# Hand-launched surveillance aircraft

**Who needs it and why**
- Small patrols need to see what lies beyond the next ridge, without a runway, launcher or vehicle.
- The product is a battery-powered fixed-wing aircraft with a steerable camera. One soldier throws it by hand.

**Volume**
- 60 aircraft a year.

**Flight**
- Take-off mass 6.5 kg.
- 90 minutes in the air at an average draw of 165 W, camera and video on.
- Packs must suit the crews' 22.2 V chargers.
- Full control at 90 km/h; 4 g in gusts and turns.

**Camera**
- Takes daylight or thermal cores of up to 0.15 kg. Cores are 30 × 30 mm and 39 mm long, with a lens 26 mm across.
- Sees 15° above the horizon ahead, straight down, and out to the horizon on both sides, at 60°/s or faster.
- Live video to 10 km.

**Carrying and assembly**
- Span up to 3.0 m, length up to 1.7 m.
- No packed piece longer than 1.3 m.
- One person assembles it in 10 minutes with hand keys.

**Coming down**
- Lands on grass without harm to the camera.
- Where there is no room to glide in, it descends at 5 m/s or less with the motor stopped. It must do this by itself if the main supply fails.

**Environment**
- Rain, and −10 to +40 °C.

# The design

## What the throw and the fall ask

I size loads at 7.35 kg, my estimate of the finished mass, not at the 6.5 kg target. A wing of 2.72 m and 0.70 m² would make the aircraft 7.2 kg and carry 101 N/m². With a lift coefficient of 1.3 it would stall at √(2 × 101 / (1.225 × 1.3)) = 11.3 m/s. A run of 5 m/s and an arm that adds 6 m/s fall just short of that. So each outer panel is 130 mm longer: with 0.75 m² and 7.35 kg, the stall comes at √(2 × 72.1 / (1.225 × 1.3 × 0.75)) = 11.0 m/s. That only equals a throw that I have guessed, so a dummy of full weight must be thrown first.

At 4 g, each outer panel pulls up with 64 N after its own weight is taken off. Full throw at 90 km/h puts 20 N on the tailplane, 8 N on an aileron and 4 N on the rudder.

## A clear view forward, and no camera to land on

| Layout | Verdict |
|---|---|
| Propeller in the nose | A 340 mm disc turns in front of the camera |
| Motor at the tail's end | 0.27 kg moved 750 mm aft shifts the balance 0.27 × 750 / 7.35 = 28 mm, 11% of the mean chord |
| Camera ball under the belly | A 112 mm ball lands first |
| **Pod and boom, propeller behind a pylon, camera nose** | Chosen |

The turret's underside is 88 mm above the belly skid. The propeller's disc clears the pod's tail by about 32 mm. The blades fold when the controller brakes the motor.

## A wing that packs

Two halves of this 2.98 m wing would be 1.49 m each, over the 1.3 m limit. So there are three panels: a flat centre of 680 mm and two outer panels of 1.27 m with their spigots. The outer panels bend up by 5°, 70 mm outboard of the joint.

- **Joint:** the outer spar is an 18 × 1.2 tube, ground to 17.9, and slides 120 mm into the centre spar. Bending there is 64 N × 0.50 m = 32 N m. Over 238 mm³ that gives 134 MPa, against about 275 MPa for 6061-T6.
- **Centre:** the 20 × 1.2 tube carries 64 × 0.84 + 37 × 0.17 = 60 N m. Over 314 mm³ that is about 191 MPa; 7075-T6 yields near 500.
- **Locking:** a dowel sets the incidence. Two screws enter a tapped tongue beside the spar, so the spar isn't drilled.

## Shells for sixty aircraft

Moulded laminate would be lighter, but each shell needs moulds, and its ribs and seats are bonded in afterwards. Sintered nylon needs no tooling, and ribs, bosses and cable ways come with the skin. It also lets radio through. I accept the extra mass in the pod only: wing and tail shells must be moulded in laminate after all, and whether that brings the aircraft to 6.5 kg has to be worked out. Skins are 0.8 mm in the wing, with stringers against buckling inboard of the tips, and 1.4 mm in the pod. Wing shells are split into lengths that fit a sintering chamber.

| Pieces | Material | Process |
|---|---|---|
| Pod, pylon and turret shells | PA12 | Sintered, mostly painted |
| Wing and tail shells | PA12 in the model, laminate for release | Sintered; moulded |
| Centre spar, boom | Aluminium 7075-T6 tube | Sawn, reamed or ground |
| Outer spars | Aluminium 6061-T6 tube | Bent, ground |
| Boom socket, roll ring, spinner | Aluminium 6061-T6 | Turned or bored |
| Roll shaft; propeller hub | Aluminium 7075-T6 | Turned and hobbed; milled |
| Yoke, decks | Aluminium 5052-H32 | Bent |
| Motor plate | Aluminium 6061-T6 | Laser |
| Tilt wheel | Acetal | Turned, hobbed |
| Ailerons | Spruce | Sawn |
| Belly skid; tail skid | Polycarbonate; spring steel 301 | Laser; bent |
| Battery tray; cushion, pads | Plywood; foam | Laser |

## Two axes in the nose

The turret rolls about the aircraft's length, and the camera tilts inside it. Roll runs in two 6804 bearings on a hollow shaft. The cable passes through it without a slip ring, so a pin stops the turret just beyond ±110°. For tilt, a pinion on the drum walks round a fixed wheel. Both gear stages are 3:1.

The price is that, looking straight ahead, roll only turns the picture. To pan there, both axes must move.

| Axis | Needs | Has, steady |
|---|---|---|
| Roll, tilt | 0.15 kg × 9.81 × 4 × 22 mm = 0.13 N m | 0.4 and 0.12 N m; tilt peaks at 0.4 |
| Aileron | 8 N × 15 mm = 0.12 N m | 0.5 N m |
| Rudder | 4 N × 25 mm = 0.10 N m | 0.36 N m |
| Tailplane | 20 N × 18 mm = 0.36 N m | 0.97 N m |
| Parachute latch | 45 N × 0.3 friction × 8 mm = 0.11 N m | 0.25 N m |

The tailplane moves as a whole. Its quarter-chord line crosses the pivot, from 18 mm ahead at the root to 18 mm behind at 220 mm out, which keeps its torque low. The 28 × 0.8 boom sees 20 N × 0.61 m = 12 N m at its socket, or 29 MPa. At the holes for screw and key pin, just inside, it may be three times that, still far below what 7075-T6 stands.

## Down without power

A deep stall on the wing alone would sink at √(2 × 72.1 / (1.225 × 1.2 × 0.75)) = 11.4 m/s. A 1.9 m parachute with a drag coefficient of 2.2 gives 4.3 m/s.

Pylon and wing cover the rear of the pod's roof, so the parachute leaves to starboard, about 150 mm ahead of the propeller. Its cap is door and piston in one. A spring pushes with 45 N at first and 8 N at the end, over 100 mm: 2.6 J, enough for about 3.5 m/s after friction. One riser runs to an anchor on the centre spar, above the balance point, so the aircraft hangs level. I estimate the opening shock at 470 N at 11.3 m/s, just above stalling speed. A dead supply alone would leave the servos no power to slow down first, and at 90 km/h the shock would be 470 × (25 / 11.3)² = 2,300 N, or 32 g on wing, battery and camera. So the backup also feeds the tailplane servo, and the autopilot pulls up until the speed falls to 12 m/s, for four seconds at most, before it opens the latch. At 12 m/s the shock is 470 × (12 / 11.3)² = 530 N, or 7 g.

Under the battery lies 20 mm of foam. Crushed by 16 mm, it stops the battery at 4.3² / (2 × 0.016) = 578 m/s², or 59 g.

If the battery or the 5 V rail fails, a 50 J backup feeds autopilot and latch. A switch on the power board also gives the tailplane servo the backup's 5 V when its own 6 V is lost, and limits it to 2.5 A. With the autopilot at 4 W and the servo at a third of its 2.3 A stall current, four seconds of pulling up take (4 + 5 × 2.3 / 3) × 4 = 31 J; the rest opens the latch. At worst the backup gives 0.8 + 1.6 + 2.5 = 4.9 A, so it is rated at 5 A.

## Energy, leads and balance

The battery is 22.2 V and 16 Ah, or 355 Wh. An 800 W outrunner drives the propeller directly: 0.6 N m at 8,500 rpm is 534 W. Camera core, servos, radios, controller and bearings are bought too.

The arming plug sits in the battery's plus lead and cuts motor and converters together. Motor leads climb the pylon, aileron leads run behind the spar, and tail leads run through the boom. The contacts in the field joints' plugs float, so spar and boom bear first. Two hoses join the pitot probe to its sensor.

Four 10 mm pads behind the battery set the balance. Each one moved ahead of it shifts the balance 1.95 × 10 / 7.35 = 2.7 mm aft.

## Assembly and service

1. Fit sockets, latch, spring and parachute to the pod, then slide in the two decks with their boards.
2. Build the turret on the bench and screw it on.
3. Fit pylon and motor; plug the leads through the roof hatch.
4. Slide in the battery from the front and close the cover.
5. Build tail and wing panels separately.

In the field, nine screws hold wing and boom: four wing bolts, four lock screws and one boom screw. The parachute's riser must then be taped down along pod and wing. The battery comes out behind four cover screws. The tail servos are under a panel set in peelable silicone.

## Check against the brief

| Target | Verdict |
|---|---|
| 6.5 kg | Missed: about 7.35 kg estimated, the price of nylon and aluminium |
| Thrown by one person | Missed in calm air: the throw only equals stalling speed, so expect to need a headwind; the laminate shells must cut the mass, as at 6.5 kg the stall would come at 10.3 m/s; to be tested with a dummy of full weight |
| Span 3.0 m, length 1.7 m | Met: 2.98 and 1.54 m |
| Packed piece 1.3 m | Met: 1.27 m |
| 90 minutes at 165 W | Met by calculation: 80% of 355 Wh lasts 1.7 h in mild weather. Not shown at −10 °C, where the pack must still give 165 × 1.5 = 248 Wh, or 70%; a cold pack and the draw itself are to be tested |
| 22.2 V | Met |
| 4 g, 90 km/h | Servos and spars met by calculation; the tilt motor works above its steady rating at 4 g (0.13 against 0.12 N m), which its peak of 0.4 N m allows for the seconds that a gust or such a turn lasts; skins and bonds to be tested |
| Camera core size, 0.15 kg | Met |
| Thermal core | Met: glass would block thermal infrared, so the window is multispectral zinc sulphide, which passes daylight and 8 to 12 µm alike |
| View and speed | Met: 15° up is clear (at the tilt's end, 20° up, the shell's edge begins to shade the lens); 90° down, 110° each way, 90°/s |
| Video to 10 km | To be tested |
| 5 m/s descent | Met by calculation: 4.3 m/s, and 4.3 × √(313 / 288) = 4.5 m/s at +40 °C; needs a drop test |
| Descent after supply failure | To be tested; above all, how slow the aircraft is when the canopy opens, as ailerons and rudder are dead in the pull-up, and whether the propeller still turns, as a controller without its battery can't brake it |
| Grass landing | To be tested; the flexible aerial hangs 9 mm lower than the belly skid and will brush the ground |
| Assembly in 10 minutes | To be tested |
| Rain, −10 to +40 °C | To be tested, above all the shells' bonds to aluminium spars in the cold |

One more weak spot: the balance is estimated at 32.4% of the mean chord, and I want 27 to 33%. The pads can only move it aft. A steel spar in the tailplane would weigh 16 g more, 970 mm behind the balance point, and put it at 33.2%. So that 5 mm rod is aluminium 7075-T6; 10 N × 0.14 m = 1.4 N m over 12.3 mm³ gives it 114 MPa. A laminate tail will bring it forward, so it must be worked out again with the new shells.

The laminate shells aren't in the model that follows: its wing and tail are still nylon. I hold back its release for the mass and the throw.

design.py (build123d, millimetres) builds the pieces and their assembly, and ends with product, the parts list, where each made piece names the folder of its shop programs. Its other words: bodies: what moves as one, the first standing still; joins: how the copies of a body hold; joints: a tree, each at 0 in the pose drawn; after: joints that move first; holds_by: the pair that keeps a setting, or hand, or load; stops: copies that meet at the end of a range; loops: pins that close a linkage; couples: gears, screws, belts and cables; springs: their two ends; cables: drawn only; order: each copy with the way it comes from, and how far; show: about six seconds of the product at work; comes_out: pulls right out; yearly: how many are made in a year; spec: the ratings, loads, sizes and flows of such a product; drives: what moves each axis; tools: tool points with their payload; balances: it walks, flies, swims or balances. Part 1 of 4:

FILE: design.py
"""Hand-launched surveillance aircraft: pod and boom, three-panel wing, folding pusher propeller, roll-and-tilt camera nose."""

import math
from functools import cache

from build123d import *


# Airframe sizes run aft from the nose (x), to starboard (y) and up from the boom's axis (z).
BOOM_HEIGHT = 53
GLUE, PLAY = 0.1, 0.2  # bond line and printed clearance, a side
PRESS, BOND = 0.03, 0.06  # interference of a pressed part and play of a retained one, on the diameter
PIN_PLAY, SLIDE_PLAY = 0.05, 0.5  # of a pin in a drilled eye, and of the tray in its rails
EDGE_BREAK = 0.3  # the chamfer on turned edges that a hand meets
# Screws in metal threads, nuts and the spinner are set with thread-locker; screws that are undone in the field have a nylon patch or a lock nut
PILOT, TAPPING_CLEAR = 1.7, 2.4  # holes for the 2.2 tapping screws
CLEAR = {1.6: 1.8, 2: 2.2, 2.5: 2.8, 3: 3.4, 4: 4.5, 5: 5.5}
PITCH = {1.6: 0.35, 2: 0.4, 2.5: 0.45, 3: 0.5, 4: 0.7, 5: 0.8}
INSERT_LONG = {3: 4, 4: 6, 5: 7}

# Turret
TURRET_R, TURRET_Z, TURRET_WALL = 56, 126, 1.2
SLOT_WIDE, SLOT_RISE, SLOT_END = 44, 8, 128
ROLL_RANGE, ROLL_STOP = 110, 115
LOOK_DOWN, TILT_UP, TILT_DOWN = 56, 20, 90
RING_X, RING_D, RING_LONG, RING_RIM, RING_DISC = 142, 110, 10, 1.5, 2.5
RING_FLOOR = RING_LONG - RING_DISC
RING_BOLTS, RING_BOLT_TURN, DRIVER_HOLE, STOP_R, STOP_D, RING_WINDOW_D, RING_WINDOWS = 94, 40, 7, 46.5, 3, 22, 70
BOSS_D, BOSS_END, LAND_D = 40, 36, 29
ROLL_BEARING, TILT_BEARING = (20, 23.8, 24.4, 32, 7), (8, 10.6, 11, 16, 5)  # 6804 and 688: bore, rings' lands, outside, width
REAR_BEARING, WAVE_HIGH = 22, 1.6
MODULE, WHEEL_TEETH, PINION_TEETH, BACKLASH, GEAR_WIDE = 0.8, 54, 18, 0.08, 6  # both stages 3:1
CENTRES, WHEEL_D = MODULE * (WHEEL_TEETH + PINION_TEETH) / 2, MODULE * (WHEEL_TEETH + 2)
SHAFT_X, SHAFT_LONG, SHAFT_BORE, SHAFT_END_D, SHOULDER_D, SHAFT_STEP = 134.5, 43, 12, 16, 23.5, 40
GROOVE_D, GROOVE_WIDE = 19, 1.3  # DIN 471, 20 x 1.2
BACK_X, BACK_THICK, SKIRT, SKIRT_GAP = 137, 2, (51.1, 52.9), 0.8  # the skirt runs free in the ring's rim, as a labyrinth
YOKE_THICK, YOKE_INSIDE, YOKE_WIDE, YOKE_BOLTS, YOKE_BEND, YOKE_PILOT = 2.5, 69, 35, 32, 8, 16.25
PRONG_LONG, PRONG_END, PRONG_HOLES, PRONG_HOLE_D = BACK_X - TURRET_R, 12, (23, 46), 19
TILT_STOP_R, TILT_OVERRUN = 19, 3  # the stop screw from the tilt axis; degrees beyond the range
PIN_FLANGE_D, PIN_FLANGE, PIN_D, PIN_BORE, PIN_BOLTS = 22, 2, 10, 6.1, 15
TILT_WHEEL_WIDE = 7
DRUM_R, DRUM_HALF, DRUM_WALL, LID_THICK, LID_BOLTS = 54, 25, 1.8, 1.5, 43.5
WINDOW_D, WINDOW_Z, WINDOW_THICK = 38, 48.5, 2
CAMERA_WIDE, CAMERA_BACK, CAMERA_FRONT, LENS_D, LENS_FRONT, CAMERA_HOLES = 30, 5, 31, 26, 44, (9, 22)
ROLL_MOTOR_HOLES, TILT_MOTOR_HOLES, READER_HOLES, READER_TAP, ROLL_SPIGOT = 11, 9, 36, 4.5, 6

# Pod. Rows: x, top, bottom, half width and corner radius above, half width and corner radius below
POD_WALL, POD_TOP, BELLY, POD_HALF, POD_FRONT = 1.4, 186, -17.5, 54, RING_X + RING_LONG
WAIST = (POD_TOP, BELLY, POD_HALF, 24, POD_HALF, 18)
BOW = [(POD_FRONT, 180, 71, 54, 51, 50, 47), (158, 180, 58, 54, 51, 38, 34), (166, 180, 36, 54, 50, 26, 22), (175, 181, 14, 54, 49, 24, 19), (191, 182, -3, 54, 46, 33, 20),
       (211, 184, -15, 54, 38, 46, 20), (236, POD_TOP, BELLY, 54, 28, 53, 18), (262, *WAIST), (274, *WAIST)]
STERN = [(524, *WAIST), (569, *WAIST), (577, 184, BELLY, 54, 22, 54, 18), (583, 176, BELLY, 54, 18, 54, 18), (588, 166, BELLY, 54, 15, 54, 18), (621, 100, BELLY, 53, 14, 53, 18), (650, 41, BELLY, 46, 14, 46, 17),
         (664, 28, BELLY, 39, 15, 39, 16), (690, 21, BELLY, 26, 16, 26, 16), (720, 19, BELLY, 19, 16, 19, 16), (742, 17.5, BELLY, 17.5, 16.5, 17.5, 16.5)]
CHIN = [(116, 68, 24, 7, 3, 6, 4), (119, 68, 16, 14, 3, 13, 7), (125, 68, 13, 19, 3, 19, 8), (134, 68, 12, 21, 3, 21, 8), (150, 68, 11, 21, 3, 21, 8), (190, 68, 10, 21, 3, 21, 8)]
CHIN_SCREW, CHIN_HALF = (134, 44), 21
COVER_TOP, COVER_SEAM, COVER_KNEE, KNEE_R, SEAM = 68, 260, 12, 48, 0.3
COVER_SCREWS = [(267, 39), (267, 27)]
AERIAL_AT, PROBE_Z, BOW_VENT, BOW_VENT_WAY = (165, -30, 15), 20, (190, 23, 1), (-6, 3, -5)
BOW_DRAIN, SIDE_DRAIN = (235, 21), (415, -4)
BULKHEAD, FRAMES, FRAME_DEEP, ROOF_BEAMS = 3, (279, 400, 464, 538), 4.5, (16, 10)
SCREW_SEAT, FRONT_SEAT, PAD_FACE = 53.5, 51.5, 48.5
DECK_X, DECK_SCREWS, DECK_SCREW_Z = (286, 510), (293, 318, 477, 502), 95
SHELF_X, SHELF_SCREWS, SHELF_SCREW_Z = (192, 234), (200, 225), 124
DECK_THICK, DECK_WIDE, DECK_FLANGE, POST_HIGH, CLINCH_HOLE = 1, 2 * (PAD_FACE - GLUE), 16, 6, 4.2
BRACKET_SCREWS, BRACKET_WIDE, BRACKET_THICK, BACKUP = [(555, 110), (563, 36)], 12, 3, (56, 22, 13)
TOP_HATCH, GPS_X = (412, 558, 23), 300
HATCH, HATCH_LEDGE, HATCH_PAD = [(186, 16), (250, 33), (340, 33)], 4, 2.6  # over the boards: x and half width
HATCH_SCREWS = [(196, 0, 183), (262, 26, POD_TOP), (262, -26, POD_TOP), (333, 0, POD_TOP)]
XT90, ARMING_AT, BOW_SOCKETS = (21, 11, 14), (310, 150), (191.5, 24.5, 70)  # width, height and length of a socket; the arming plug is to starboard
SKID = (266, 600, 60, 0.8)  # from, to, width, thickness
TRAY_X, TRAY_Z, TRAY_WIDE, TRAY_THICK, RAIL_LIP, RUNNERS = (226, 454), -13, 84, 3, 39.5, (-20, 0, 20)
BATTERY_STOP, STRAPS, STRAP = (56, 40, 1.6), (275, 385), (20, 0.8)  # the stop's width, top and wall
BATTERY, BATTERY_PAD, PAD_COUNT = (208, 74, 56), (10, 56, 50), 4  # the pads fill the room behind the battery; each one put ahead of the battery moves the balance 3 aft
CUSHION = 20
BATTERY_FRONT = TRAY_X[1] - PAD_COUNT * BATTERY_PAD[0] - BATTERY[0]
BATTERY_X = BATTERY_FRONT + BATTERY[0] / 2
BOARD_THICK = 1.6
POWER_BOARD, PILOT_BOARD, TURRET_BOARD = (96, 86, 4), (62, 56, 4), (40, 76, 4)  # length, width, holes from the edges
POWER_X, PILOT_X, RADIO_X, RADIO_Y, RADIO_HOLES, DAMPER_HIGH = 337, 422, 486, 22, 36, 8
POWER_PLUGS = {"battery": (-40, 0), "motor": (40, 0), "backup": (-31, 33), "latch": (-17.5, 33), "autopilot": (-1.5, 33), "wing right": (17, 33), "wing left": (30, 33),
               "turret": (-33, -33), "video": (-23, -33), "servos": (-4, -33), "tail": (27, -33)}
POLE = 3.6  # XT60 contacts, from the middle of the plug
PILOT_PLUGS = {"power": (-26, 7), "turret": (-26, -12), "receiver": (-14, 23), "compass": (0, 23), "air data": (14, 23), "radio": (-14, -23), "servos": (2, -24), "throttle": (26, 9)}
TURRET_PLUGS = {"supply": (14, -22), "autopilot": (14, 0), "video": (14, 22), "roll motor": (-14, -22), "drum": (-14, 0), "roll encoder": (-14, 22)}
RADIO, CONTROLLER, CONTROLLER_X, AIR_SENSOR, AIR_SENSOR_X = (46, 28, 12), (66, 30, 11), 523, (22, 16, 9), 426
DOME_AT, DOME_SLOPE, DOME_D, DOME_SEAT, DOME_RIM, DOME_HIGH, DOME_SCREW_Z = (628, 0, 88), 25, 76, 2, 16, 41, 13
COMPASS = (20, 20, 5)  # in the dome, 300 from the battery's leads

# The parachute's bay opens to starboard, clear of propeller and tail. Its sizes run forward, up and outward from the middle of its mouth
BAY_AT, BAY, BAY_DEEP, BAY_WALL, CAP_PLAY = (500, 46), (88, 76, 10), 100, 1.2, 0.4  # the section: length, height, corner radius
DOOR_THICK, PISTON_THICK, CAP_DEEP = 2.5, 1.6, BAY_DEEP - 0.5
COLUMN_AT, COLUMN, POST = (-5, 4), (23.4, 1.2), (16, 1.2, 94)  # off the middle, so that the cap goes in one way only; diameter, wall, length
LATCH_AT, LATCH_ARM, CATCH = (-26, 44.4, -17), 8, (16, 7, 23)  # the catch's width, thickness and length
RISER_D, RISER_NOTCH, RISER_PEEL_Y = 2.5, 10, 220  # aramid cord of 4 kN
EJECTOR_D, EJECTOR_WIRE, EJECTOR_COILS, EJECTOR_FREE = 20, 1.5, 22, 222  # 45 N when latched and 8 N as the pack leaves, at 3.5 m/s
EJECTOR_SEAT = 2  # the groove round the post's foot; the spring's end coil is set in it with epoxy, and stays when the cap is thrown
EJECTOR_FITTED = BAY_DEEP + EJECTOR_SEAT - DOOR_THICK

# Pylon and propeller
PYLON_HALF, PYLON_END, PYLON_LOW, PYLON_TOP = 27, 655, 171, 247
PYLON_BACK = (PYLON_TOP, PYLON_LOW, PYLON_HALF, 14, PYLON_HALF, 6)
PYLON = [(357, 222, PYLON_LOW, 4, 3, 4, 2), (360, 227, PYLON_LOW, 8, 6, 8, 3), (367, 231, PYLON_LOW, 13, 9, 13, 4), (382, 236, PYLON_LOW, 19, 11, 19, 5),
         (402, 243, PYLON_LOW, 23, 12, 23, 6), (432, PYLON_TOP, PYLON_LOW, 26, 13, 26, 6), (462, *PYLON_BACK), (474, *PYLON_BACK)]
PYLON_SCREWS, PYLON_FLOOR, PYLON_FOOT, PYLON_WELL = [(402, 11), (568, 12)], 2, 4, (452, 484, 38)
INLET = (554, 576, 598, 208, 14)  # front, back, end of its ramp, height, half height
FLARE, FLARE_END = [(0.8, 7.7), (2, 5.4), (4, 3.1), (7, 1.1), (12, -0.5)], 572  # the blend into the pod: height above its roof, width
SEAT_DRAIN, SEAT_EAR = (556, 226), (9, 4, 2)
PITOT, STATIC_HOLES = (331, 376, 218, 4), 12  # from, to, height, diameter; the static holes behind its tip
MOTOR_Z, MOTOR_D, MOTOR_LONG, MOTOR_CROSS, MOTOR_SHAFT = 223, 42, 38, 25, 5
PLATE_THICK, PLATE_SCREWS, COWL_D, COWL_LONG, COWL_WALL = 3, [(21.5, -22), (20, -43)], 48, 34, 1.2
PLATE_VENT, PLATE_VENTS, PLATE_WINDOW = 9, 32, (-27, 26, 11)
HUB_LONG, HUB_WIDE, HUB_THICK, HUB_R, HUB_BOLTS, HUB_SINK = 45, 16, 9, 2, 15, 3.5
FOLD_R, FOLD_PIN, FOLD_PIN_LONG, ROOT_WIDE, PROP_R, PROP_ANGLE = 18, 3, 22, 8, 170, 22
FORK_WIDE, FORK_FLOOR, FORK_R, HUB_BORE, HUB_HEAD = ROOT_WIDE + 0.2, FOLD_R - HUB_THICK / 2 - 0.05, 1.6, MOTOR_SHAFT + 0.05, 6
BLADE = [(30, 11, 7, 62), (45, 20, 5, 45), (70, 27, 3.6, 31), (100, 27, 2.8, 22), (135, 22, 2, 17), (160, 15, 1.4, 14), (PROP_R, 8, 1, 13)]  # radius, chord, thickness, angle
SPINNER_D, SPINNER_LONG, SPINNER_SKIRT, SPINNER_TIP, SPINNER_BORE, SPINNER_THREAD, TOMMY = 22, 22, 5, 3, 12, 9.5, (3, 16)
TOMMY_SPOT_D, TOMMY_SPOT_R = 5, 6  # a spot face at each mouth of the tommy hole: diameter, floor from the axis

# Wing, measured from its leading edge on the flat underside. Clark Y in per cent: station, top, underside
FOIL = [(96, 1.35, 0), (90, 2.85, 0), (80, 5.25, 0), (70, 7.35, 0), (60, 9.15, 0), (50, 10.5, 0), (40, 11.4, 0), (30, 11.7, 0), (20, 11.35, 0),
        (15, 10.7, 0.12), (10, 9.6, 0.42), (5, 7.9, 0.93), (2.5, 6.5, 1.47), (1.25, 5.55, 1.93)]
FOIL_NOSE, FOIL_FLAT, EDGE = 3.5, 20, 1
WING_AT, INCIDENCE, DIHEDRAL, CHORD, TAPER = (386, 0, 238), 2.5, 5, 280, 0.066
JOINT_Y, BEND_Y, NOTCH_X = 340, 410, 222
TIP_SEAM = 585  # the panels are bonded from lengths that fit the sintering chamber
TIP = [(990, 0, 214, 1), (1023, 1, 205, 0.93), (1051, 3, 184, 0.8), (1071, 6, 148, 0.62), (1083, 14, 80, 0.55)]  # station, leading edge, chord, share of the thickness
SKIN, RIB = 0.8, 1
CENTRE_RIBS, PANEL_RIBS, TIP_RIBS = (14, 95, 175, 255), (85, 170, 260, 415, 500), (630, 695, 760, 840, 920, 1000)
STRINGER, CENTRE_STRINGERS, PANEL_STRINGERS = 7, range(35, 186, 25), range(40, 146, 35)  # under the top skin, which then buckles at 6.8 and 3.5 MPa, against 4.3 and 2.7 at 4 g
LOW_STRINGER, LOW_STRINGERS = 4, range(52, 188, 45)
SPAR_X, SPAR_Z, SPAR, JOINER, JOINER_IN, JOINER_OUT, JOINER_BEND = 97, 15.5, (20, 1.2), (18, 1.2), 120, 770, 80  # tubes: diameter, wall
SPIGOT_PLAY = 0.1  # ground off the outer spars' roots and the boom's front, which slide into reamed and bored sleeves
LOCK_X, LOCKS, STUB_LOCK, LOCK_SEAT, LOCK_HOLE = 80, (318, 331), 379, 2.5, 3.8
TONGUE, TONGUE_Y, TONGUE_Z = (9, 6), (310, 387), 6  # width, thickness; from, to; underside
PEG = (0.63, 10, 5, 6)  # clocks each bonded seam: share of the chord, height, diameter, length
ANCHOR_EYE, ANCHOR_DOWEL, ANCHOR_THICK = (86, 40, 6), (140, SPAR_Z), 3  # the eye stands over the balance point
WING_BOLTS, BOLT_Y, BOLT_SEAT = (58, 200), 14, 12
DOWEL, WING_PLUG = (190, 9, 5, 30), (125, 12)
AILERON_SPAN, AILERON_CHORD, AILERON_THICK, AILERON_BEVEL, HINGE_GAP = (114, 801), 30, 7.5, 3, 0.5
END_GAP = 2.5  # at each end of an aileron, whose bay shortens in the cold
AILERON_UP, AILERON_DOWN, HORN_STATION = 20, 12, 325
HORN_PIN, HORN_SCREWS, HORN_FOOT, HORN_TOP, HORN_ROOT = (-10, 0, -31), (11, 4.5), 2, 8, 4.6
SERVO_X, SERVO_Z, ARM, ARM_RAKE = -89, 6.5, 15, 10
SERVO_COVER, COVER_THICK, ARM_SLOT = (-103, -51, -12, 68), 0.5, (30, 6)
COVER_TAPE, HINGE_TAPE, TAPE_THICK = (-114, -41, -25, 82), 12, 0.2
SERVO, SERVO_LUGS, SERVO_LUG_Z, ARM_MID = (30, 10, 35), (-10.5, 25.5), -15, 3.5  # thin wing servo
PLUG, PLUG_FLOAT, CORE_D = (12, 6, 8), 0.4, 1.2  # the contacts float, so that spar and boom bear before the plugs do
ROD_D, ROD_THREAD, ROD_START, CLEVIS_LONG, CLEVIS_PIN = 2, 10, 10, 16, 1.5

# Boom and tail
BOOM, BOOM_X, SOCKET, SOCKET_END, CROSS_BOLT_X = (28, 0.8), (672, 1234), (32, 2.5), 828, 814
BOOM_BORE, BOOM_HOLE, BOOM_NUT, BOOM_NUT_FACE, BOOM_SPINE = BOOM[0] - 2 * BOOM[1], 4.2, 14, 10.2, (18, 0.8)
NOTCH, KEY_PIN, KEY_FLARE = (4, 5), (3, 10), (7, 4)  # width and depth of the tubes' notches; the pin that finds the socket's slot; the slot's mouth
FAIRING = [(1140, 15, -15, 15, 14.5, 15, 14.5), (1170, 15.5, -19, 16.5, 15, 16.5, 15), (1210, 15.5, -24, 17, 15, 17, 13), (1300, 15, -25.5, 17, 15, 17, 11),
           (1380, 14, -25, 15, 13, 15, 10), (1410, 12, -23, 10.5, 9, 10.5, 8), (1426, 9, -21, 8, 6, 8, 6), (1440, 3, -18, 7.5, 5, 7.5, 5), (1448, -5, -14, 6, 3, 6, 3)]
FIN = [(2, 1152, 1432, 30), (12, 1171, 1422, 26), (22, 1182, 1415, 23), (38, 1190, 1412, 21), (68, 1203, 1409, 19.5), (261, 1286, 1393, 10)]  # height, leading edge, trailing edge, thickness
FAIRING_WALL, FIN_RIBS, FIN_PANEL = 1.1, (76, 140, 200), (1257, 1345, 72)
PANEL_LAP, PANEL_BED = 5, 0.5  # the panel's ledge and its bed of silicone
KEEL_DECK, DECK_DRAINS = (1385, -10.5), (1240, 10)  # end and top of the deck that closes the keel; its drains
RUDDER_X, RUDDER_FOOT, RUDDER_NOSE, RUDDER_GAP, RUDDER_RANGE = 1358, 31, (5.2, 3.3), 2.6, 25
KNUCKLE, WIRE_D, WIRE_FOOT, RUDDER_SERVO, RUDDER_HORN = (222, 230), 2, 20, (1300, 0, 52), (1359, 19)
WIRE_LAND, BUSH_D = 10, 7
PIVOT, PIVOT_D, PIVOT_LONG, LUG_HALF, TAIL_SET, TAIL_RANGE = (1440, 0, -10), 5, 160, 8, 3, 12
TAILPLANE = [(0, -57, 100, 14), (110, -33, 100, 12), (220, -9, 100, 10), (250, 3, 100, 9), (272, 20, 99, 7), (285, 42, 97, 4.5), (291, 64, 92, 2.5)]  # station, edges from the pivot, thickness
TAIL_NOTCH = [(-62, -1), (-62, 19), (-30, 12.5), (-14, 9.2), (13, 9.2), (13, -1)]
TAIL_RIBS, TAIL_HORN, TAIL_PEGS, TAIL_PEG, TAIL_STOP = (82, 150, 215), (0, 20.5, 27), (-16, 45), (3, 30), 14  # the front dowel runs in a slot in the fin
TAIL_STRAP = ((13, 21), 21, 7)  # under the root: from and to, half width, depth
TAIL_SERVO_AT, TAIL_ARM, TAIL_ARM_RISE = (1330, TAIL_HORN[1], -2), 10, 4  # the linkage lies to starboard, above the tailplane
TAIL_SERVO, TAIL_EARS = (35.5, 15, 22.5), (-10.5, 31)  # low-profile servo
KEEL_X, KEEL_Z, TAIL_SKID, TAIL_SKID_SCREWS, TAIL_SKID_BEND = (1219, 1255), -26, (14, 1.5), (7, 24), 12  # the skid's width and thickness
TAIL_SKID_LEGS = [(40, 0), (44, -40), (28, 32)]  # length and slope of foot, leg and toe

UP, CUT = (Align.CENTER, Align.CENTER, Align.MIN), Mode.SUBTRACT
AFT, FORE, ABOVE, BELOW, STARBOARD = (1, 0, 0), (-1, 0, 0), (0, 0, 1), (0, 0, -1), (0, 1, 0)
SIDES = (1, -1)  # starboard, port
FAR = 2000


# ---------------------------------------------------------------- frames and places

def spot(at, way=ABOVE, across=None):
    """A place whose z points along way."""
    return Location(Plane(Vector(at), x_dir=across, z_dir=way))


def ring_of(diameter, count, z=0, start=45, way=ABOVE):
    turns = [math.radians(start + 360 * k / count) for k in range(count)]
    return [spot((diameter / 2 * math.cos(t), diameter / 2 * math.sin(t), z), way) for t in turns]


def corners(board):
    long, wide, edge = board
    return [(a * (long / 2 - edge), b * (wide / 2 - edge)) for a in SIDES for b in SIDES]


def abeam(points, y):
    """Places on both sides of the aircraft, facing outward."""
    return [spot((x, s * y, z), (0, s, 0), AFT) for s in SIDES for x, z in points]


def chord_at(station):
    return CHORD - TAPER * station


def panel_frame(side):
    return Pos(0, side * BEND_Y, 0) * Rot(side * DIHEDRAL, 0, 0)


def hinge_frame(side):
    """On an outer panel: y along the aileron's hinge, with the horn at the origin."""
    return Pos(chord_at(HORN_STATION) - AILERON_CHORD, side * HORN_STATION, 0) * Rot(0, 0, side * math.degrees(math.atan(TAPER)))


def servo_place(arm_at, way, long):
    """A servo's case, from the middle of its arm, the way of its output and of its longer end."""
    return spot(arm_at, way, long) * Pos(0, 0, -ARM_MID)


def lug_places(case, side):
    """Screws on the lugs of a thin servo, with their heads toward that side of the case."""
    return [case * spot((x, side, SERVO_LUG_Z), (0, side, 0)) for x in SERVO_LUGS]


AIR = Pos(0, 0, BOOM_HEIGHT)
ROLL = Pos(0, 0, TURRET_Z) * Rot(0, 90, 0)  # z aft from the nose, x down
CAMERA = Pos(TURRET_R, 0, TURRET_Z) * Rot(0, -90 - LOOK_DOWN, 0)  # z along the line of sight
DOME = Pos(*DOME_AT) * Rot(0, 90 - DOME_SLOPE, 0)  # z out of the pod's back
CHUTE = spot((BAY_AT[0], POD_HALF, BAY_AT[1]), STARBOARD, FORE)  # z out of the bay, y up
COLUMN_AXIS = Pos(*COLUMN_AT, 0)
BOOM_AT = spot((BOOM_X[0], 0, 0), AFT, ABOVE)  # z aft, x up
WING = Pos(*WING_AT) * Rot(0, INCIDENCE, 0)
FIREWALL = spot((PYLON_END, 0, MOTOR_Z), AFT, STARBOARD)  # z aft, y up
TAIL = Pos(*PIVOT) * Rot(0, TAIL_SET, 0)

DECK_TOP, SHELF_TOP = DECK_SCREW_Z + DECK_FLANGE / 2, SHELF_SCREW_Z + DECK_FLANGE / 2
DECK_MID, SHELF_MID = sum(DECK_X) / 2, sum(SHELF_X) / 2
DECK_POSTS = [(POWER_X - DECK_MID + x, y) for x, y in corners(POWER_BOARD)]
DECK_DAMPERS = [(PILOT_X - DECK_MID + x, y) for x, y in corners(PILOT_BOARD)]
DECK_RADIOS = [(RADIO_X - DECK_MID + a * RADIO_HOLES / 2, b * RADIO_Y) for b in SIDES for a in SIDES]
DECK_WINDOWS = [(POWER_X - DECK_MID, 0, 72, 66), (PILOT_X - DECK_MID, 0, 40, 36)]  # middle, length, width
SHELF_WINDOWS = [(0, 0, 22, 52)]
SIDE_SCREWS = abeam([(x, DECK_SCREW_Z) for x in DECK_SCREWS], SCREW_SEAT) + abeam([(x, SHELF_SCREW_Z) for x in SHELF_SCREWS], FRONT_SEAT) + abeam(BRACKET_SCREWS, SCREW_SEAT)[2:]
PYLON_FEET = [Pos(x, s * y, POD_TOP) for x, y in PYLON_SCREWS for s in SIDES]
HATCH_SEATS = [Pos(*at) for at in HATCH_SCREWS]
ARMING_PLUG = spot((ARMING_AT[0], POD_HALF, ARMING_AT[1]), (0, -1, 0), AFT)
BATTERY_PLUG, COVER_PLUG = (Pos(BOW_SOCKETS[0], s * BOW_SOCKETS[1], BOW_SOCKETS[2]) * Rot(0, 0, 90 - 90 * s) for s in SIDES)  # y toward the wall
RING_HOLES = [Pos(a * RING_BOLTS / 2 * math.cos(math.radians(RING_BOLT_TURN)), b * RING_BOLTS / 2 * math.sin(math.radians(RING_BOLT_TURN)), 0) for a in SIDES for b in SIDES]
RING_SCREWS = [p * Rot(180, 0, 0) for p in RING_HOLES]
STOP_SCREW = spot((0, -YOKE_INSIDE / 2 - YOKE_THICK, PRONG_LONG - TILT_STOP_R), (0, -1, 0))  # on the yoke
PLATE_HOLES = [Pos(s * x, y, 0) for x, y in PLATE_SCREWS for s in SIDES]
SHELL_SCREWS = [Rot(0, 0, turn) * spot((TURRET_R, 0, BACK_X + 0.5), AFT) for turn in (77, 180, -77)]
LID_SCREWS = [Rot(0, turn, 0) * spot((0, DRUM_HALF, LID_BOLTS), STARBOARD) for turn in (70, 180, -70)]
CAMERA_SCREWS = [spot((s * CAMERA_HOLES[0], -DRUM_HALF, CAMERA_HOLES[1]), (0, -1, 0)) for s in SIDES]
TILT_MOTOR = spot((0, DRUM_HALF - LID_THICK, -CENTRES), STARBOARD, AFT)
DOME_SCREWS = [spot((0, s * DOME_D / 2, DOME_SCREW_Z), (0, s, 0)) for s in SIDES]
LATCH_SERVO = CHUTE * servo_place(LATCH_AT, ABOVE, FORE)
LATCH_LUGS = lug_places(LATCH_SERVO, -1)
FIN_SERVO = servo_place(RUDDER_SERVO, ABOVE, AFT)
FIN_LUGS = lug_places(FIN_SERVO, -1)
PITCH_SERVO = servo_place(TAIL_SERVO_AT, STARBOARD, FORE) * Pos(0, 0, -TAIL_ARM_RISE)
PITCH_LUGS = [PITCH_SERVO * spot((x, 0, -6.5), BELOW) for x in TAIL_EARS]
BOOM_PLUG = spot((BOOM_X[0], 0, 0), FORE, STARBOARD)
BOOM_END = spot((0, 0, BOOM_X[1] - BOOM_X[0]), BELOW, AFT)  # on the boom, z into its rear end
SKID_SEATS = [spot((KEEL_X[0] + x, 0, KEEL_Z), BELOW) for x in TAIL_SKID_SCREWS]
AILERON_BAY = [(s - HORN_STATION) * math.hypot(1, TAPER) for s in AILERON_SPAN]
AILERON_Y = AILERON_BAY[0] + END_GAP, AILERON_BAY[1] - END_GAP


def wing_servo(side):
    return servo_place((SERVO_X, 0, SERVO_Z), (0, -side, 0), AFT)


def seat_plug(side):
    return spot((WING_PLUG[0], side * WING_PLUG[1], 0), BELOW, AFT)


def joint_plug(side):
    return spot((WING_PLUG[0], side * JOINT_Y, WING_PLUG[1]), (0, -side, 0), AFT)


def ends_of(frame_a, a, frame_b, b):
    return (frame_a * Pos(*a)).position, (frame_b * Pos(*b)).position


# Each push rod runs from its servo's pin to its horn's pin
ARM_WAY = Vector(BELOW).rotate(Axis.Y, ARM_RAKE)
AILERON_LINK = Vector(SERVO_X, 0, SERVO_Z) + ARM_WAY * ARM, Vector(HORN_PIN)
RUDDER_LINK = Vector(RUDDER_SERVO) + (0, ARM, 0), Vector(*RUDDER_HORN, RUDDER_SERVO[2])
PITCH_LINK = ends_of(Pos(*TAIL_SERVO_AT), (0, 0, TAIL_ARM), TAIL, TAIL_HORN)
AILERON_ROD, RUDDER_ROD, PITCH_ROD = [round((b - a).length - 2 * ROD_START) for a, b in (AILERON_LINK, RUDDER_LINK, PITCH_LINK)]

# Sections of the turned pieces: radius, height
RING_SEATS = RING_FLOOR + ROLL_BEARING[4], REAR_BEARING - WAVE_HIGH
GEAR_FACE = BACK_X + BACK_THICK - SHAFT_X
SHOULDER, GROOVE = RING_X + RING_FLOOR - SHAFT_X, RING_X + REAR_BEARING + ROLL_BEARING[4] - SHAFT_X
PIN_SHOULDER = PIN_FLANGE + YOKE_THICK + YOKE_INSIDE / 2 - DRUM_HALF
PIN_LONG, PIN_FIT, LEAD = PIN_SHOULDER + TILT_BEARING[4], 0.04, 0.4
RING_BAND = [(RING_D / 2 - EDGE_BREAK, 0), (RING_D / 2, EDGE_BREAK), (RING_D / 2, RING_LONG - EDGE_BREAK), (RING_D / 2 - EDGE_BREAK, RING_LONG)]
RING_BOSS = [(BOSS_D / 2, RING_LONG), (BOSS_D / 2, BOSS_END - LEAD), (BOSS_D / 2 - LEAD, BOSS_END)]
TIGHT_SEAT, SLIDING_SEAT, JOURNAL, TILT_JOURNAL = (ROLL_BEARING[3] - 0.02) / 2, (ROLL_BEARING[3] + 0.01) / 2, (ROLL_BEARING[0] + 0.01) / 2, (TILT_BEARING[0] - 0.02) / 2  # N7, H7, k6, f6
RING_REAR_BORE = [(SLIDING_SEAT + LEAD, BOSS_END), (SLIDING_SEAT, BOSS_END - LEAD), (SLIDING_SEAT, RING_SEATS[1]), (LAND_D / 2, RING_SEATS[1])]
RING_FRONT_BORE = [(LAND_D / 2, RING_SEATS[0]), (TIGHT_SEAT, RING_SEATS[0]), (TIGHT_SEAT, RING_FLOOR + LEAD), (TIGHT_SEAT + LEAD, RING_FLOOR),
                   (RING_D / 2 - RING_RIM, RING_FLOOR), (RING_D / 2 - RING_RIM, EDGE_BREAK), (RING_D / 2 - RING_RIM + EDGE_BREAK, 0)]
SHAFT_FRONT = [(SHAFT_END_D / 2 - LEAD, 0), (SHAFT_END_D / 2, LEAD), (SHAFT_END_D / 2, GEAR_FACE), (WHEEL_D / 2, GEAR_FACE)]
SHAFT_REAR = [(WHEEL_D / 2, GEAR_FACE + GEAR_WIDE), (SHOULDER_D / 2, GEAR_FACE + GEAR_WIDE), (SHOULDER_D / 2, SHOULDER), (JOURNAL, SHOULDER), (JOURNAL, SHAFT_STEP - LEAD),
              (JOURNAL - LEAD, SHAFT_STEP), (SHAFT_END_D / 2, SHAFT_STEP), (SHAFT_END_D / 2, SHAFT_LONG - LEAD), (SHAFT_END_D / 2 - LEAD, SHAFT_LONG)]
PIN_OUTSIDE = [(PIN_FLANGE_D / 2, 0), (PIN_FLANGE_D / 2, PIN_FLANGE), ((PIN_D - PIN_FIT) / 2, PIN_FLANGE), ((PIN_D - PIN_FIT) / 2, PIN_SHOULDER), (TILT_JOURNAL, PIN_SHOULDER),
               (TILT_JOURNAL, PIN_LONG - LEAD), (TILT_JOURNAL - LEAD, PIN_LONG)]
SPINNER_ARC = ((SPINNER_D / 2 - SPINNER_TIP) ** 2 + (SPINNER_LONG - SPINNER_SKIRT) ** 2) / (SPINNER_D - 2 * SPINNER_TIP)


# ---------------------------------------------------------------- features

def barrel(d, z0, z1, *places, mode=Mode.ADD):
    """A boss or pin along z, at each place."""
    with Locations(*places or [Pos()]), Locations((0, 0, z0)):
        Cylinder(d / 2, z1 - z0, align=UP, mode=mode)


def bore(d, z0, z1, *places):
    barrel(d, z0, z1, *places, mode=CUT)


def block(x, y, z, *places, mode=Mode.ADD):
    """A block between three pairs of sizes, at each place; a single size is a width about the middle."""
    spans = [sorted(v) if isinstance(v, tuple | list) else (-v / 2, v / 2) for v in (x, y, z)]
    with Locations(*places or [Pos()]), Locations(tuple((a + b) / 2 for a, b in spans)):
        Box(*(b - a for a, b in spans), mode=mode)


def turn(section, mode=Mode.ADD):
    """A section of (radius, height) revolved about z."""
    with BuildSketch(Plane.XZ) as half:
        with BuildLine():
            Polyline(*section, close=True)
        make_face()
    revolve(half.sketch, Axis.Z, mode=mode)


def prism(plane, points, start, end, mode=Mode.ADD):
    """An outline on a plane, drawn out along its normal."""
    with BuildSketch(plane.offset(start)) as outline:
        with BuildLine():
            Polyline(*points, close=True)
        make_face()
    extrude(outline.sketch, end - start, dir=plane.z_dir, mode=mode)


def slab(size, z0, z1, place=Pos(), grown=0, mode=Mode.ADD):
    """A block with round corners along z; size is length, width and corner radius."""
    with BuildSketch(Plane(place).offset(z0)) as section:
        RectangleRounded(size[0] + 2 * grown, size[1] + 2 * grown, size[2] + grown)
    extrude(section.sketch, z1 - z0, mode=mode)


def key_way(place, wide, deep, r0, r1, mode=Mode.ADD):
    """A round-ended notch at a tube's end, or the lug that enters it; the place's z points into the tube and its x through the wall."""
    block((r0, r1), wide, (0, deep - wide / 2), place, mode=mode)
    barrel(wide, r0, r1, place * spot((0, 0, deep - wide / 2), AFT), mode=mode)


def screw_hole(places):
    """A sunk seat and a clearance hole for an M3 countersunk screw."""
    with Locations(*places), Locations((0, 0, -1.66)):
        Cone(CLEAR[3] / 2, 3.36, 1.66, align=UP)
    barrel(6.72, 0, 4, *places)
    barrel(CLEAR[3], -5.1, 0, *places)


def tooth_outline(teeth):
    """An involute spur gear of 20 degrees, with a tooth on +x."""
    pitch, angle = MODULE * teeth / 2, math.radians(20)
    base, root, tip = pitch * math.cos(angle), pitch - 1.25 * MODULE, pitch + MODULE
    involute = lambda r: math.tan(a := math.acos(min(base / r, 1))) - a
    half = lambda r: (math.pi * MODULE / 2 - BACKLASH) / (2 * pitch) + involute(pitch) - involute(r)
    polar = lambda r, t: Vector(r * math.cos(t), r * math.sin(t))
    edges, step = [], 2 * math.pi / teeth
    for t in (k * step for k in range(teeth)):
        rise, fall = ([polar(r, t + s * half(r)) for r in (root, pitch, tip)] for s in (-1, 1))
        edges += [Edge.make_three_point_arc(*rise), Edge.make_line(rise[2], fall[2]), Edge.make_three_point_arc(*fall[::-1]), Edge.make_line(fall[0], polar(root, t + step - half(root)))]
    return Face(Wire(edges))


def eased(rows, count):
    """Rows at even steps, on curves that pass through the given ones and never overshoot them."""
    steps = [math.hypot(b[0] - a[0], max(abs(v - u) for u, v in zip(a[1:], b[1:]))) for a, b in zip(rows, rows[1:])]
    rates = [[(v - u) / h for u, v in zip(a, b)] for a, b, h in zip(rows, rows[1:], steps)]
    slopes = [rates[0], *([2 * p * q / (p + q) if p * q > 0 else 0 for p, q in zip(a, b)] for a, b in zip(rates, rates[1:])), rates[-1]]
    out = []
    for i in range(count):
        s, k = i * sum(steps) / (count - 1), 0
        while k < len(steps) - 1 and s > steps[k]:
            s, k = s - steps[k], k + 1
        t, h = s / steps[k], steps[k]
        out.append([(1 + 2 * t) * (1 - t) ** 2 * a + t * (1 - t) ** 2 * h * p + t * t * (3 - 2 * t) * b + t * t * (t - 1) * h * q for a, b, p, q in zip(rows[k], rows[k + 1], slopes[k], slopes[k + 1])])
    return out


def hull_section(x, top, low, upper, upper_r, lower, lower_r):
    """Four round corners, and the flats that join them."""
    a, b = Vector(x, upper - upper_r, top - upper_r), Vector(x, lower - lower_r, low + lower_r)
    lean = math.atan2(b.Y - a.Y, a.Z - b.Z) - math.asin((upper_r - lower_r) / (a - b).length)

    def corner(centre, r, t0, t1):
        pull = 4 / 3 * math.tan((t1 - t0) / 4) * r
        p, q = (centre + Vector(0, math.cos(t), math.sin(t)) * r for t in (t0, t1))
        return [p, p + Vector(0, -math.sin(t0), math.cos(t0)) * pull, q - Vector(0, -math.sin(t1), math.cos(t1)) * pull, q]

    right = [corner(a, upper_r, math.pi / 2, lean), corner(b, lower_r, lean, -math.pi / 2)]
    arcs = right + [[Vector(p.X, -p.Y, p.Z) for p in arc[::-1]] for arc in right[::-1]]
    return Wire([e for k, arc in enumerate(arcs) for e in (Edge.make_bezier(*arc), Edge.make_line(arc[3], arcs[(k + 1) % 4][0]))])


def inset(row, wall, slopes=(0,) * 7):
    top, low, upper, lower = (wall * min(math.hypot(1, slopes[i]), 3.5) for i in (1, 2, 3, 5))
    x, z1, z0, w1, r1, w0, r0 = row
    return x, z1 - top, z0 + low, w1 - upper, max(r1 - upper, r1 / 4), w0 - lower, max(r0 - lower, r0 / 4)


def hull(rows, count, wall=0):
    """A smooth body along x; with a wall, the room inside it."""
    rows = eased(rows, count)
    near = [(rows[max(k - 1, 0)], rows[min(k + 1, count - 1)]) for k in range(count)]
    return Solid.make_loft([hull_section(*inset(row, wall, [(v - u) / (b[0] - a[0]) for u, v in zip(a, b)])) for row, (a, b) in zip(rows, near)])


def straight_hull(row, end, wall=0):
    return Solid.extrude(Face(hull_section(*inset(row, wall))), (end - row[0], 0, 0))


def curve_inside(points, marks, wall):
    """The points of an outline that runs anticlockwise in x and y, moved in by wall."""
    if not wall:
        return points
    curve = Edge.make_spline(points, parameters=marks)
    return [p + Vector(-t.Y, t.X) * wall for p in points for t in [curve.tangent_at(p)]]


def wing_section(y, nose, chord, share=1, wall=0):
    """The aerofoil across the span at y."""
    rows = [(x, top) for x, top, _ in FOIL] + [(0, FOIL_NOSE)] + [(x, low) for x, _, low in FOIL[::-1] if x <= FOIL_FLAT]
    points = [Vector(nose + chord, EDGE)] + [Vector(nose + chord * x / 100, max(chord * share * z / 100, EDGE + 1.2 + (100 - x) / 10 if k < len(FOIL) and x > 80 else 0)) for k, (x, z) in enumerate(rows)]
    marks = [0] + [10 + math.sqrt(x) * (-1 if k < len(FOIL) else 1) for k, (x, _) in enumerate(rows)]
    points, first = curve_inside(points, marks, wall), int(wall > 0)
    points = [Vector(p.X, y, p.Y) for p in points[first:-1]] + [Vector(points[-1].X, y, wall)]
    heel = Vector(points[0].X, y, wall)
    return Wire([Edge.make_spline(points, parameters=marks[first:]), Edge.make_line(points[-1], heel), Edge.make_line(heel, points[0])])


def streamline(plane, nose, tail, thick, wall=0):
    """A symmetric four-digit NACA section along the plane's x."""
    marks = [k / 8 * (0.93 if wall else 1) for k in range(-8, 9)]
    half = lambda x: 5 * thick * (0.2969 * x ** 0.5 - 0.126 * x - 0.3516 * x ** 2 + 0.2843 * x ** 3 - 0.1036 * x ** 4) + EDGE / 2 * x
    points = curve_inside([Vector(nose + (tail - nose) * u * u, -math.copysign(half(u * u), u)) for u in marks], marks, wall)
    points = [plane.from_local_coords(p) for p in points]
    return Wire([Edge.make_spline(points, parameters=marks), Edge.make_line(points[-1], points[0])])


# ---------------------------------------------------------------- turret

def make_roll_ring():
    """The dark ring behind the turret, with the housing of the roll bearings."""
    with BuildPart() as ring:
        turn(RING_BAND + RING_BOSS + RING_REAR_BORE + RING_FRONT_BORE)
        bore(CLEAR[3], RING_FLOOR, RING_LONG, *RING_HOLES)
        bore(RING_WINDOW_D, RING_FLOOR, RING_LONG, *ring_of(RING_WINDOWS, 2, start=90))
        bore(ROLL_SPIGOT, RING_FLOOR, RING_LONG, (CENTRES, 0))  # locates the gear motor
        bore(CLEAR[2], RING_FLOOR, RING_LONG, *[(CENTRES, s * ROLL_MOTOR_HOLES / 2) for s in SIDES])
        bore(STOP_D - PRESS, RING_FLOOR, RING_LONG, (-STOP_R, 0))
        bore(2, BOSS_END - READER_TAP, BOSS_END, *ring_of(READER_HOLES, 2, start=90))
        bore(2 - PITCH[2], BOSS_END - READER_TAP - 1.5, BOSS_END, *ring_of(READER_HOLES, 2, start=90))
    return ring.part


def make_roll_shaft():
    """Hollow for the camera's cable, with the roll wheel cut on its flange"""
    with BuildPart() as shaft:
        turn(SHAFT_FRONT + SHAFT_REAR + [(SHAFT_BORE / 2, SHAFT_LONG), (SHAFT_BORE / 2, 0)])
        bore(WHEEL_D + 1, GEAR_FACE, GEAR_FACE + GEAR_WIDE)
        extrude(Pos(0, 0, GEAR_FACE) * tooth_outline(WHEEL_TEETH), GEAR_WIDE, dir=ABOVE)
        bore(SHAFT_BORE, 0, SHAFT_LONG)
        turn([(GROOVE_D / 2, GROOVE), (SHOULDER_D / 2, GROOVE), (SHOULDER_D / 2, GROOVE + GROOVE_WIDE), (GROOVE_D / 2, GROOVE + GROOVE_WIDE)], CUT)
        bore(3, GEAR_FACE, GEAR_FACE + GEAR_WIDE, *ring_of(YOKE_BOLTS, 4))
    return shaft.part


def make_turret_back():
    """Carries the shell and floors the rear of the camera's slot; the ring's screws are driven through it, so that the turret comes off whole."""
    outside, rear = TURRET_R - TURRET_WALL - PLAY, BACK_X + BACK_THICK
    skirt_end = RING_X + RING_FLOOR - SKIRT_GAP
    with BuildPart() as scoop:
        barrel(2 * outside, TURRET_R + 24, BACK_X - 1)
        block((36, TURRET_R), SLOT_WIDE + 4, (0, BACK_X), mode=Mode.INTERSECT)
        with Locations((0, 0, TURRET_R)):
            Sphere(DRUM_R + 1.2, mode=CUT)
        with BuildSketch(Plane.YZ.offset(TURRET_R - 12)):
            with Locations((0, SLOT_END - 40)):
                SlotOverall(80, SLOT_WIDE, rotation=90)
        extrude(amount=20, mode=CUT)
    with BuildPart() as back:
        turn([(SHAFT_END_D / 2 + GLUE, BACK_X), (outside - 1.5, BACK_X), (outside - 1.5, BACK_X - 4), (outside - LEAD, BACK_X - 4), (outside, BACK_X - 3), (outside, RING_X - 0.5),
              (SKIRT[1], RING_X - 0.5), (SKIRT[1], skirt_end), (SKIRT[0], skirt_end), (SKIRT[0], rear), (SHAFT_END_D / 2 + GLUE, rear)])
        add(max(scoop.part.solids(), key=lambda s: s.volume))
        add(Pos(0, 0, BACK_X - 2) * Solid.make_cylinder(outside - 1, 3) & Solid.make_box(20, SLOT_WIDE, FAR, Plane((36, -SLOT_WIDE / 2, 0))))
        barrel(5.6, -10, -2.2, *SHELL_SCREWS)
        block((-SKIRT[0] - 1, 2 - STOP_R), 4, (rear, RING_X + 4), *[Rot(0, 0, s * (ROLL_STOP + 4.5)) for s in SIDES])  # lugs for the stop pin
        bore(PILOT, -8, 0, *SHELL_SCREWS)
        bore(CLEAR[3], BACK_X, rear, *ring_of(YOKE_BOLTS, 4))
        bore(DRIVER_HOLE, BACK_X, rear, *RING_HOLES)
    return back.part


def make_turret_shell():
    with BuildPart() as shell:
        with BuildSketch(Plane.XZ):
            with BuildLine():
                for r in (TURRET_R, TURRET_R - TURRET_WALL):
                    CenterArc((0, TURRET_R), r, -90, 90)
                    Line((r, TURRET_R), (r, RING_X - 0.5))
                Line((0, 0), (0, TURRET_WALL))
                Line((TURRET_R, RING_X - 0.5), (TURRET_R - TURRET_WALL, RING_X - 0.5))
            make_face()
        revolve(axis=Axis.Z)
        with BuildSketch(Plane.YZ):  # the camera's slot, under the nose
            with Locations((0, SLOT_END - 80)):
                SlotOverall(160, SLOT_WIDE, rotation=90)
        extrude(amount=2 * TURRET_R, mode=CUT)
        with BuildSketch(Plane(Pos(0, 0, TURRET_R) * Rot(0, SLOT_RISE, 0))):  # and up its front
            with Locations((60 - SLOT_WIDE / 2, 0)):
                SlotOverall(120, SLOT_WIDE)
        extrude(amount=-2 * TURRET_R, mode=CUT)
        bore(TAPPING_CLEAR, -3, 1, *SHELL_SCREWS)
    return shell.part


def make_yoke():
    """The port prong is tapped, the starboard one is clamped to the tilt wheel"""
    half = YOKE_INSIDE / 2
    with BuildPart() as yoke:
        with BuildSketch(Plane.YZ):
            for inward, mode in ((0, Mode.ADD), (YOKE_THICK, CUT)):
                with Locations((0, inward + 100)):
                    RectangleRounded(YOKE_INSIDE + 2 * (YOKE_THICK - inward), 200, YOKE_BEND + YOKE_THICK - inward, mode=mode)
            Rectangle(FAR, 2 * (PRONG_LONG + PRONG_END), mode=Mode.INTERSECT)
        extrude(amount=YOKE_WIDE / 2, both=True)
        bore(PIN_D, -YOKE_INSIDE, YOKE_INSIDE, spot((0, 0, PRONG_LONG), STARBOARD))
        bore(PRONG_HOLE_D, -YOKE_INSIDE, YOKE_INSIDE, *[spot((0, 0, z), STARBOARD) for z in PRONG_HOLES])
        bore(YOKE_PILOT, 0, YOKE_THICK)
        bore(CLEAR[3], 0, YOKE_THICK, *ring_of(YOKE_BOLTS, 4))
        bore(2.5, -YOKE_THICK, 0, STOP_SCREW)
        for side, d in ((1, CLEAR[2.5]), (-1, 2.5)):
            bore(d, 0, YOKE_THICK, *[spot((0, side * half, PRONG_LONG + s * PIN_BOLTS / 2), (0, side, 0)) for s in SIDES])
    return yoke.part


def make_tilt_pin():
    """Slides into its bearing by hand. Hollow: the port pin passes the cable and its small plugs, the starboard pin holds the encoder's magnet"""
    with BuildPart() as pin:
        turn(PIN_OUTSIDE + [(PIN_BORE / 2, PIN_LONG), (PIN_BORE / 2, 0)])
        bore(CLEAR[2.5], 0, PIN_FLANGE, *ring_of(PIN_BOLTS, 2, start=0))
    return pin.part


def make_tilt_wheel():
    """Stands still on the yoke; the pinion walks round it"""
    with BuildPart() as wheel:
        extrude(tooth_outline(WHEEL_TEETH), TILT_WHEEL_WIDE, dir=ABOVE)
        bore(PIN_D, 0, TILT_WHEEL_WIDE)
        bore(2.5, 0, TILT_WHEEL_WIDE, *ring_of(PIN_BOLTS, 2, start=0))
    return wheel.part


def bearing_seat(side):
    """A 688 bearing is bonded in from outside, against a shoulder."""
    face = spot((0, side * DRUM_HALF, 0), (0, side, 0))
    barrel(TILT_BEARING[3] + 5, -TILT_BEARING[4] - 1.5, 0, face)
    bore(TILT_BEARING[3] - 3, -10, 0, face)
    bore(TILT_BEARING[3] + BOND, -TILT_BEARING[4], 0, face)
    with Locations(face * Pos(0, 0, -LEAD)):
        Cone((TILT_BEARING[3] + BOND) / 2, TILT_BEARING[3] / 2 + LEAD, LEAD, align=UP, mode=CUT)

def make_camera_drum():
    """A slice of a ball, open to starboard."""
    rim, floor = DRUM_HALF - LID_THICK, DRUM_WALL - DRUM_HALF
    with BuildPart() as room:
        Sphere(DRUM_R - DRUM_WALL, rotation=(90, 0, 0))
        block(FAR, (floor, DRUM_HALF), FAR, mode=Mode.INTERSECT)
        block(6, (12, rim - 1), (LID_BOLTS - 3, DRUM_R), *[Rot(0, t, 0) for t in (70, 180, -70)], mode=CUT)
        bore(WINDOW_D + 3, WINDOW_Z - 1.5, DRUM_R)
        bore(7, CAMERA_WIDE / 2 - DRUM_HALF, 0, *CAMERA_SCREWS)
    with BuildPart() as drum:
        Sphere(DRUM_R, rotation=(90, 0, 0))
        block(FAR, (-DRUM_HALF, rim), FAR, mode=Mode.INTERSECT)
        add(room.part, mode=CUT)
        for down, s in ((TILT_DOWN + TILT_OVERRUN, 1), (-TILT_UP - TILT_OVERRUN, -1)):  # lugs for the yoke's stop screw
            block((s * 1.25, s * 5.25), (-DRUM_HALF - 5.5, -DRUM_HALF), (TILT_STOP_R - 4, TILT_STOP_R + 4), Rot(0, 180 + down, 0))
        bearing_seat(-1)
        bore(WINDOW_D + 2 * GLUE, WINDOW_Z, DRUM_R + 1)
        bore(WINDOW_D - 4, LENS_FRONT, DRUM_R)
        bore(CLEAR[2.5], -11, 0, *CAMERA_SCREWS)
        bore(PILOT, -10.5, 0, *LID_SCREWS)
    return drum.part


def make_drum_lid():
    """Carries the tilt motor"""
    rim = DRUM_HALF - LID_THICK
    inside = 2 * math.sqrt((DRUM_R - DRUM_WALL) ** 2 - rim ** 2)
    with BuildPart() as lid:
        barrel(2 * math.sqrt(DRUM_R ** 2 - DRUM_HALF ** 2), rim, DRUM_HALF, spot((0, 0, 0), STARBOARD))
        barrel(inside - 2 * PLAY, rim - 1, rim, spot((0, 0, 0), STARBOARD))  # register
        bore(2 * LID_BOLTS - 7, rim - 1, rim, spot((0, 0, 0), STARBOARD))
        bearing_seat(1)
        bore(TAPPING_CLEAR, -3, 0, *LID_SCREWS)
        bore(4.2, 0, LID_THICK, TILT_MOTOR)
        bore(CLEAR[1.6], 0, LID_THICK, *[TILT_MOTOR * Pos(s * TILT_MOTOR_HOLES / 2, 0, 0) for s in SIDES])
    return lid.part


# ---------------------------------------------------------------- pod

@cache
def fore_body(wall=0):
    return hull(BOW, 22, wall).fuse(straight_hull(BOW[-1], STERN[0][0], wall))


@cache
def pod_body(wall=0):
    return fore_body(wall).fuse(hull(STERN, 36, wall))


def cover_region(gap):
    """What the front cover takes out of the pod, grown by gap."""
    with BuildPart() as region:
        with BuildSketch(Plane.XZ) as side:
            with Locations((COVER_SEAM + gap, COVER_TOP + gap)):
                Rectangle(COVER_SEAM, COVER_TOP - COVER_KNEE + KNEE_R + 2 * gap, align=Align.MAX)
            fillet(side.vertices().group_by(Axis.X)[-1].sort_by(Axis.Y)[0], KNEE_R + gap)
        extrude(amount=100, both=True)
    return region.part


def hatch_region(grown):
    """The avionics hatch, seen from above."""
    with BuildPart() as region:
        with BuildSketch(Plane.XY.offset(POD_TOP - 18)) as plan:
            with BuildLine():
                Polyline(*[(x, -y) for x, y in HATCH], *HATCH[::-1], close=True)
            make_face()
            fillet(plan.vertices(), 8)
            if grown:
                offset(amount=grown)
        extrude(amount=22)
    return region.part


def parachute_bay():
    """Braces the side walls; the ejector's post stands on a star of ribs"""
    floor = POD_WALL / 2 - 2 * POD_HALF
    with BuildPart() as room:
        slab(BAY, floor + POD_WALL / 2 + GLUE, 1)
        block(2 * BAY[0], 1.5, (floor, -BAY_DEEP), *[COLUMN_AXIS * Rot(0, 0, t) for t in range(0, 180, 45)], mode=CUT)
        bore(COLUMN[0], floor, -BAY_DEEP, COLUMN_AXIS)
        barrel(EJECTOR_D + 2 * GLUE, -BAY_DEEP - EJECTOR_SEAT, -BAY_DEEP, COLUMN_AXIS)  # the groove for the spring's end coil
        bore(EJECTOR_D - 2 * (EJECTOR_WIRE + GLUE), -BAY_DEEP - EJECTOR_SEAT, -BAY_DEEP, COLUMN_AXIS)
        bore(POST[0], -BAY_DEEP, POST[2] - BAY_DEEP - 1, COLUMN_AXIS)
        with Locations(COLUMN_AXIS * Pos(0, 0, POST[2] - BAY_DEEP - 1)):
            Cone(POST[0] / 2, POST[0] / 2 - 0.4, 1, align=UP, mode=CUT)
        barrel(POST[0] - 2 * POST[1], -BAY_DEEP, 0, COLUMN_AXIS)
        block(22, (BAY[1] / 2 - 2, BAY[1] / 2 + 3), 3, Pos(LATCH_AT[0], 0, LATCH_AT[2]))  # the latch arm's way
    return CHUTE * room.part
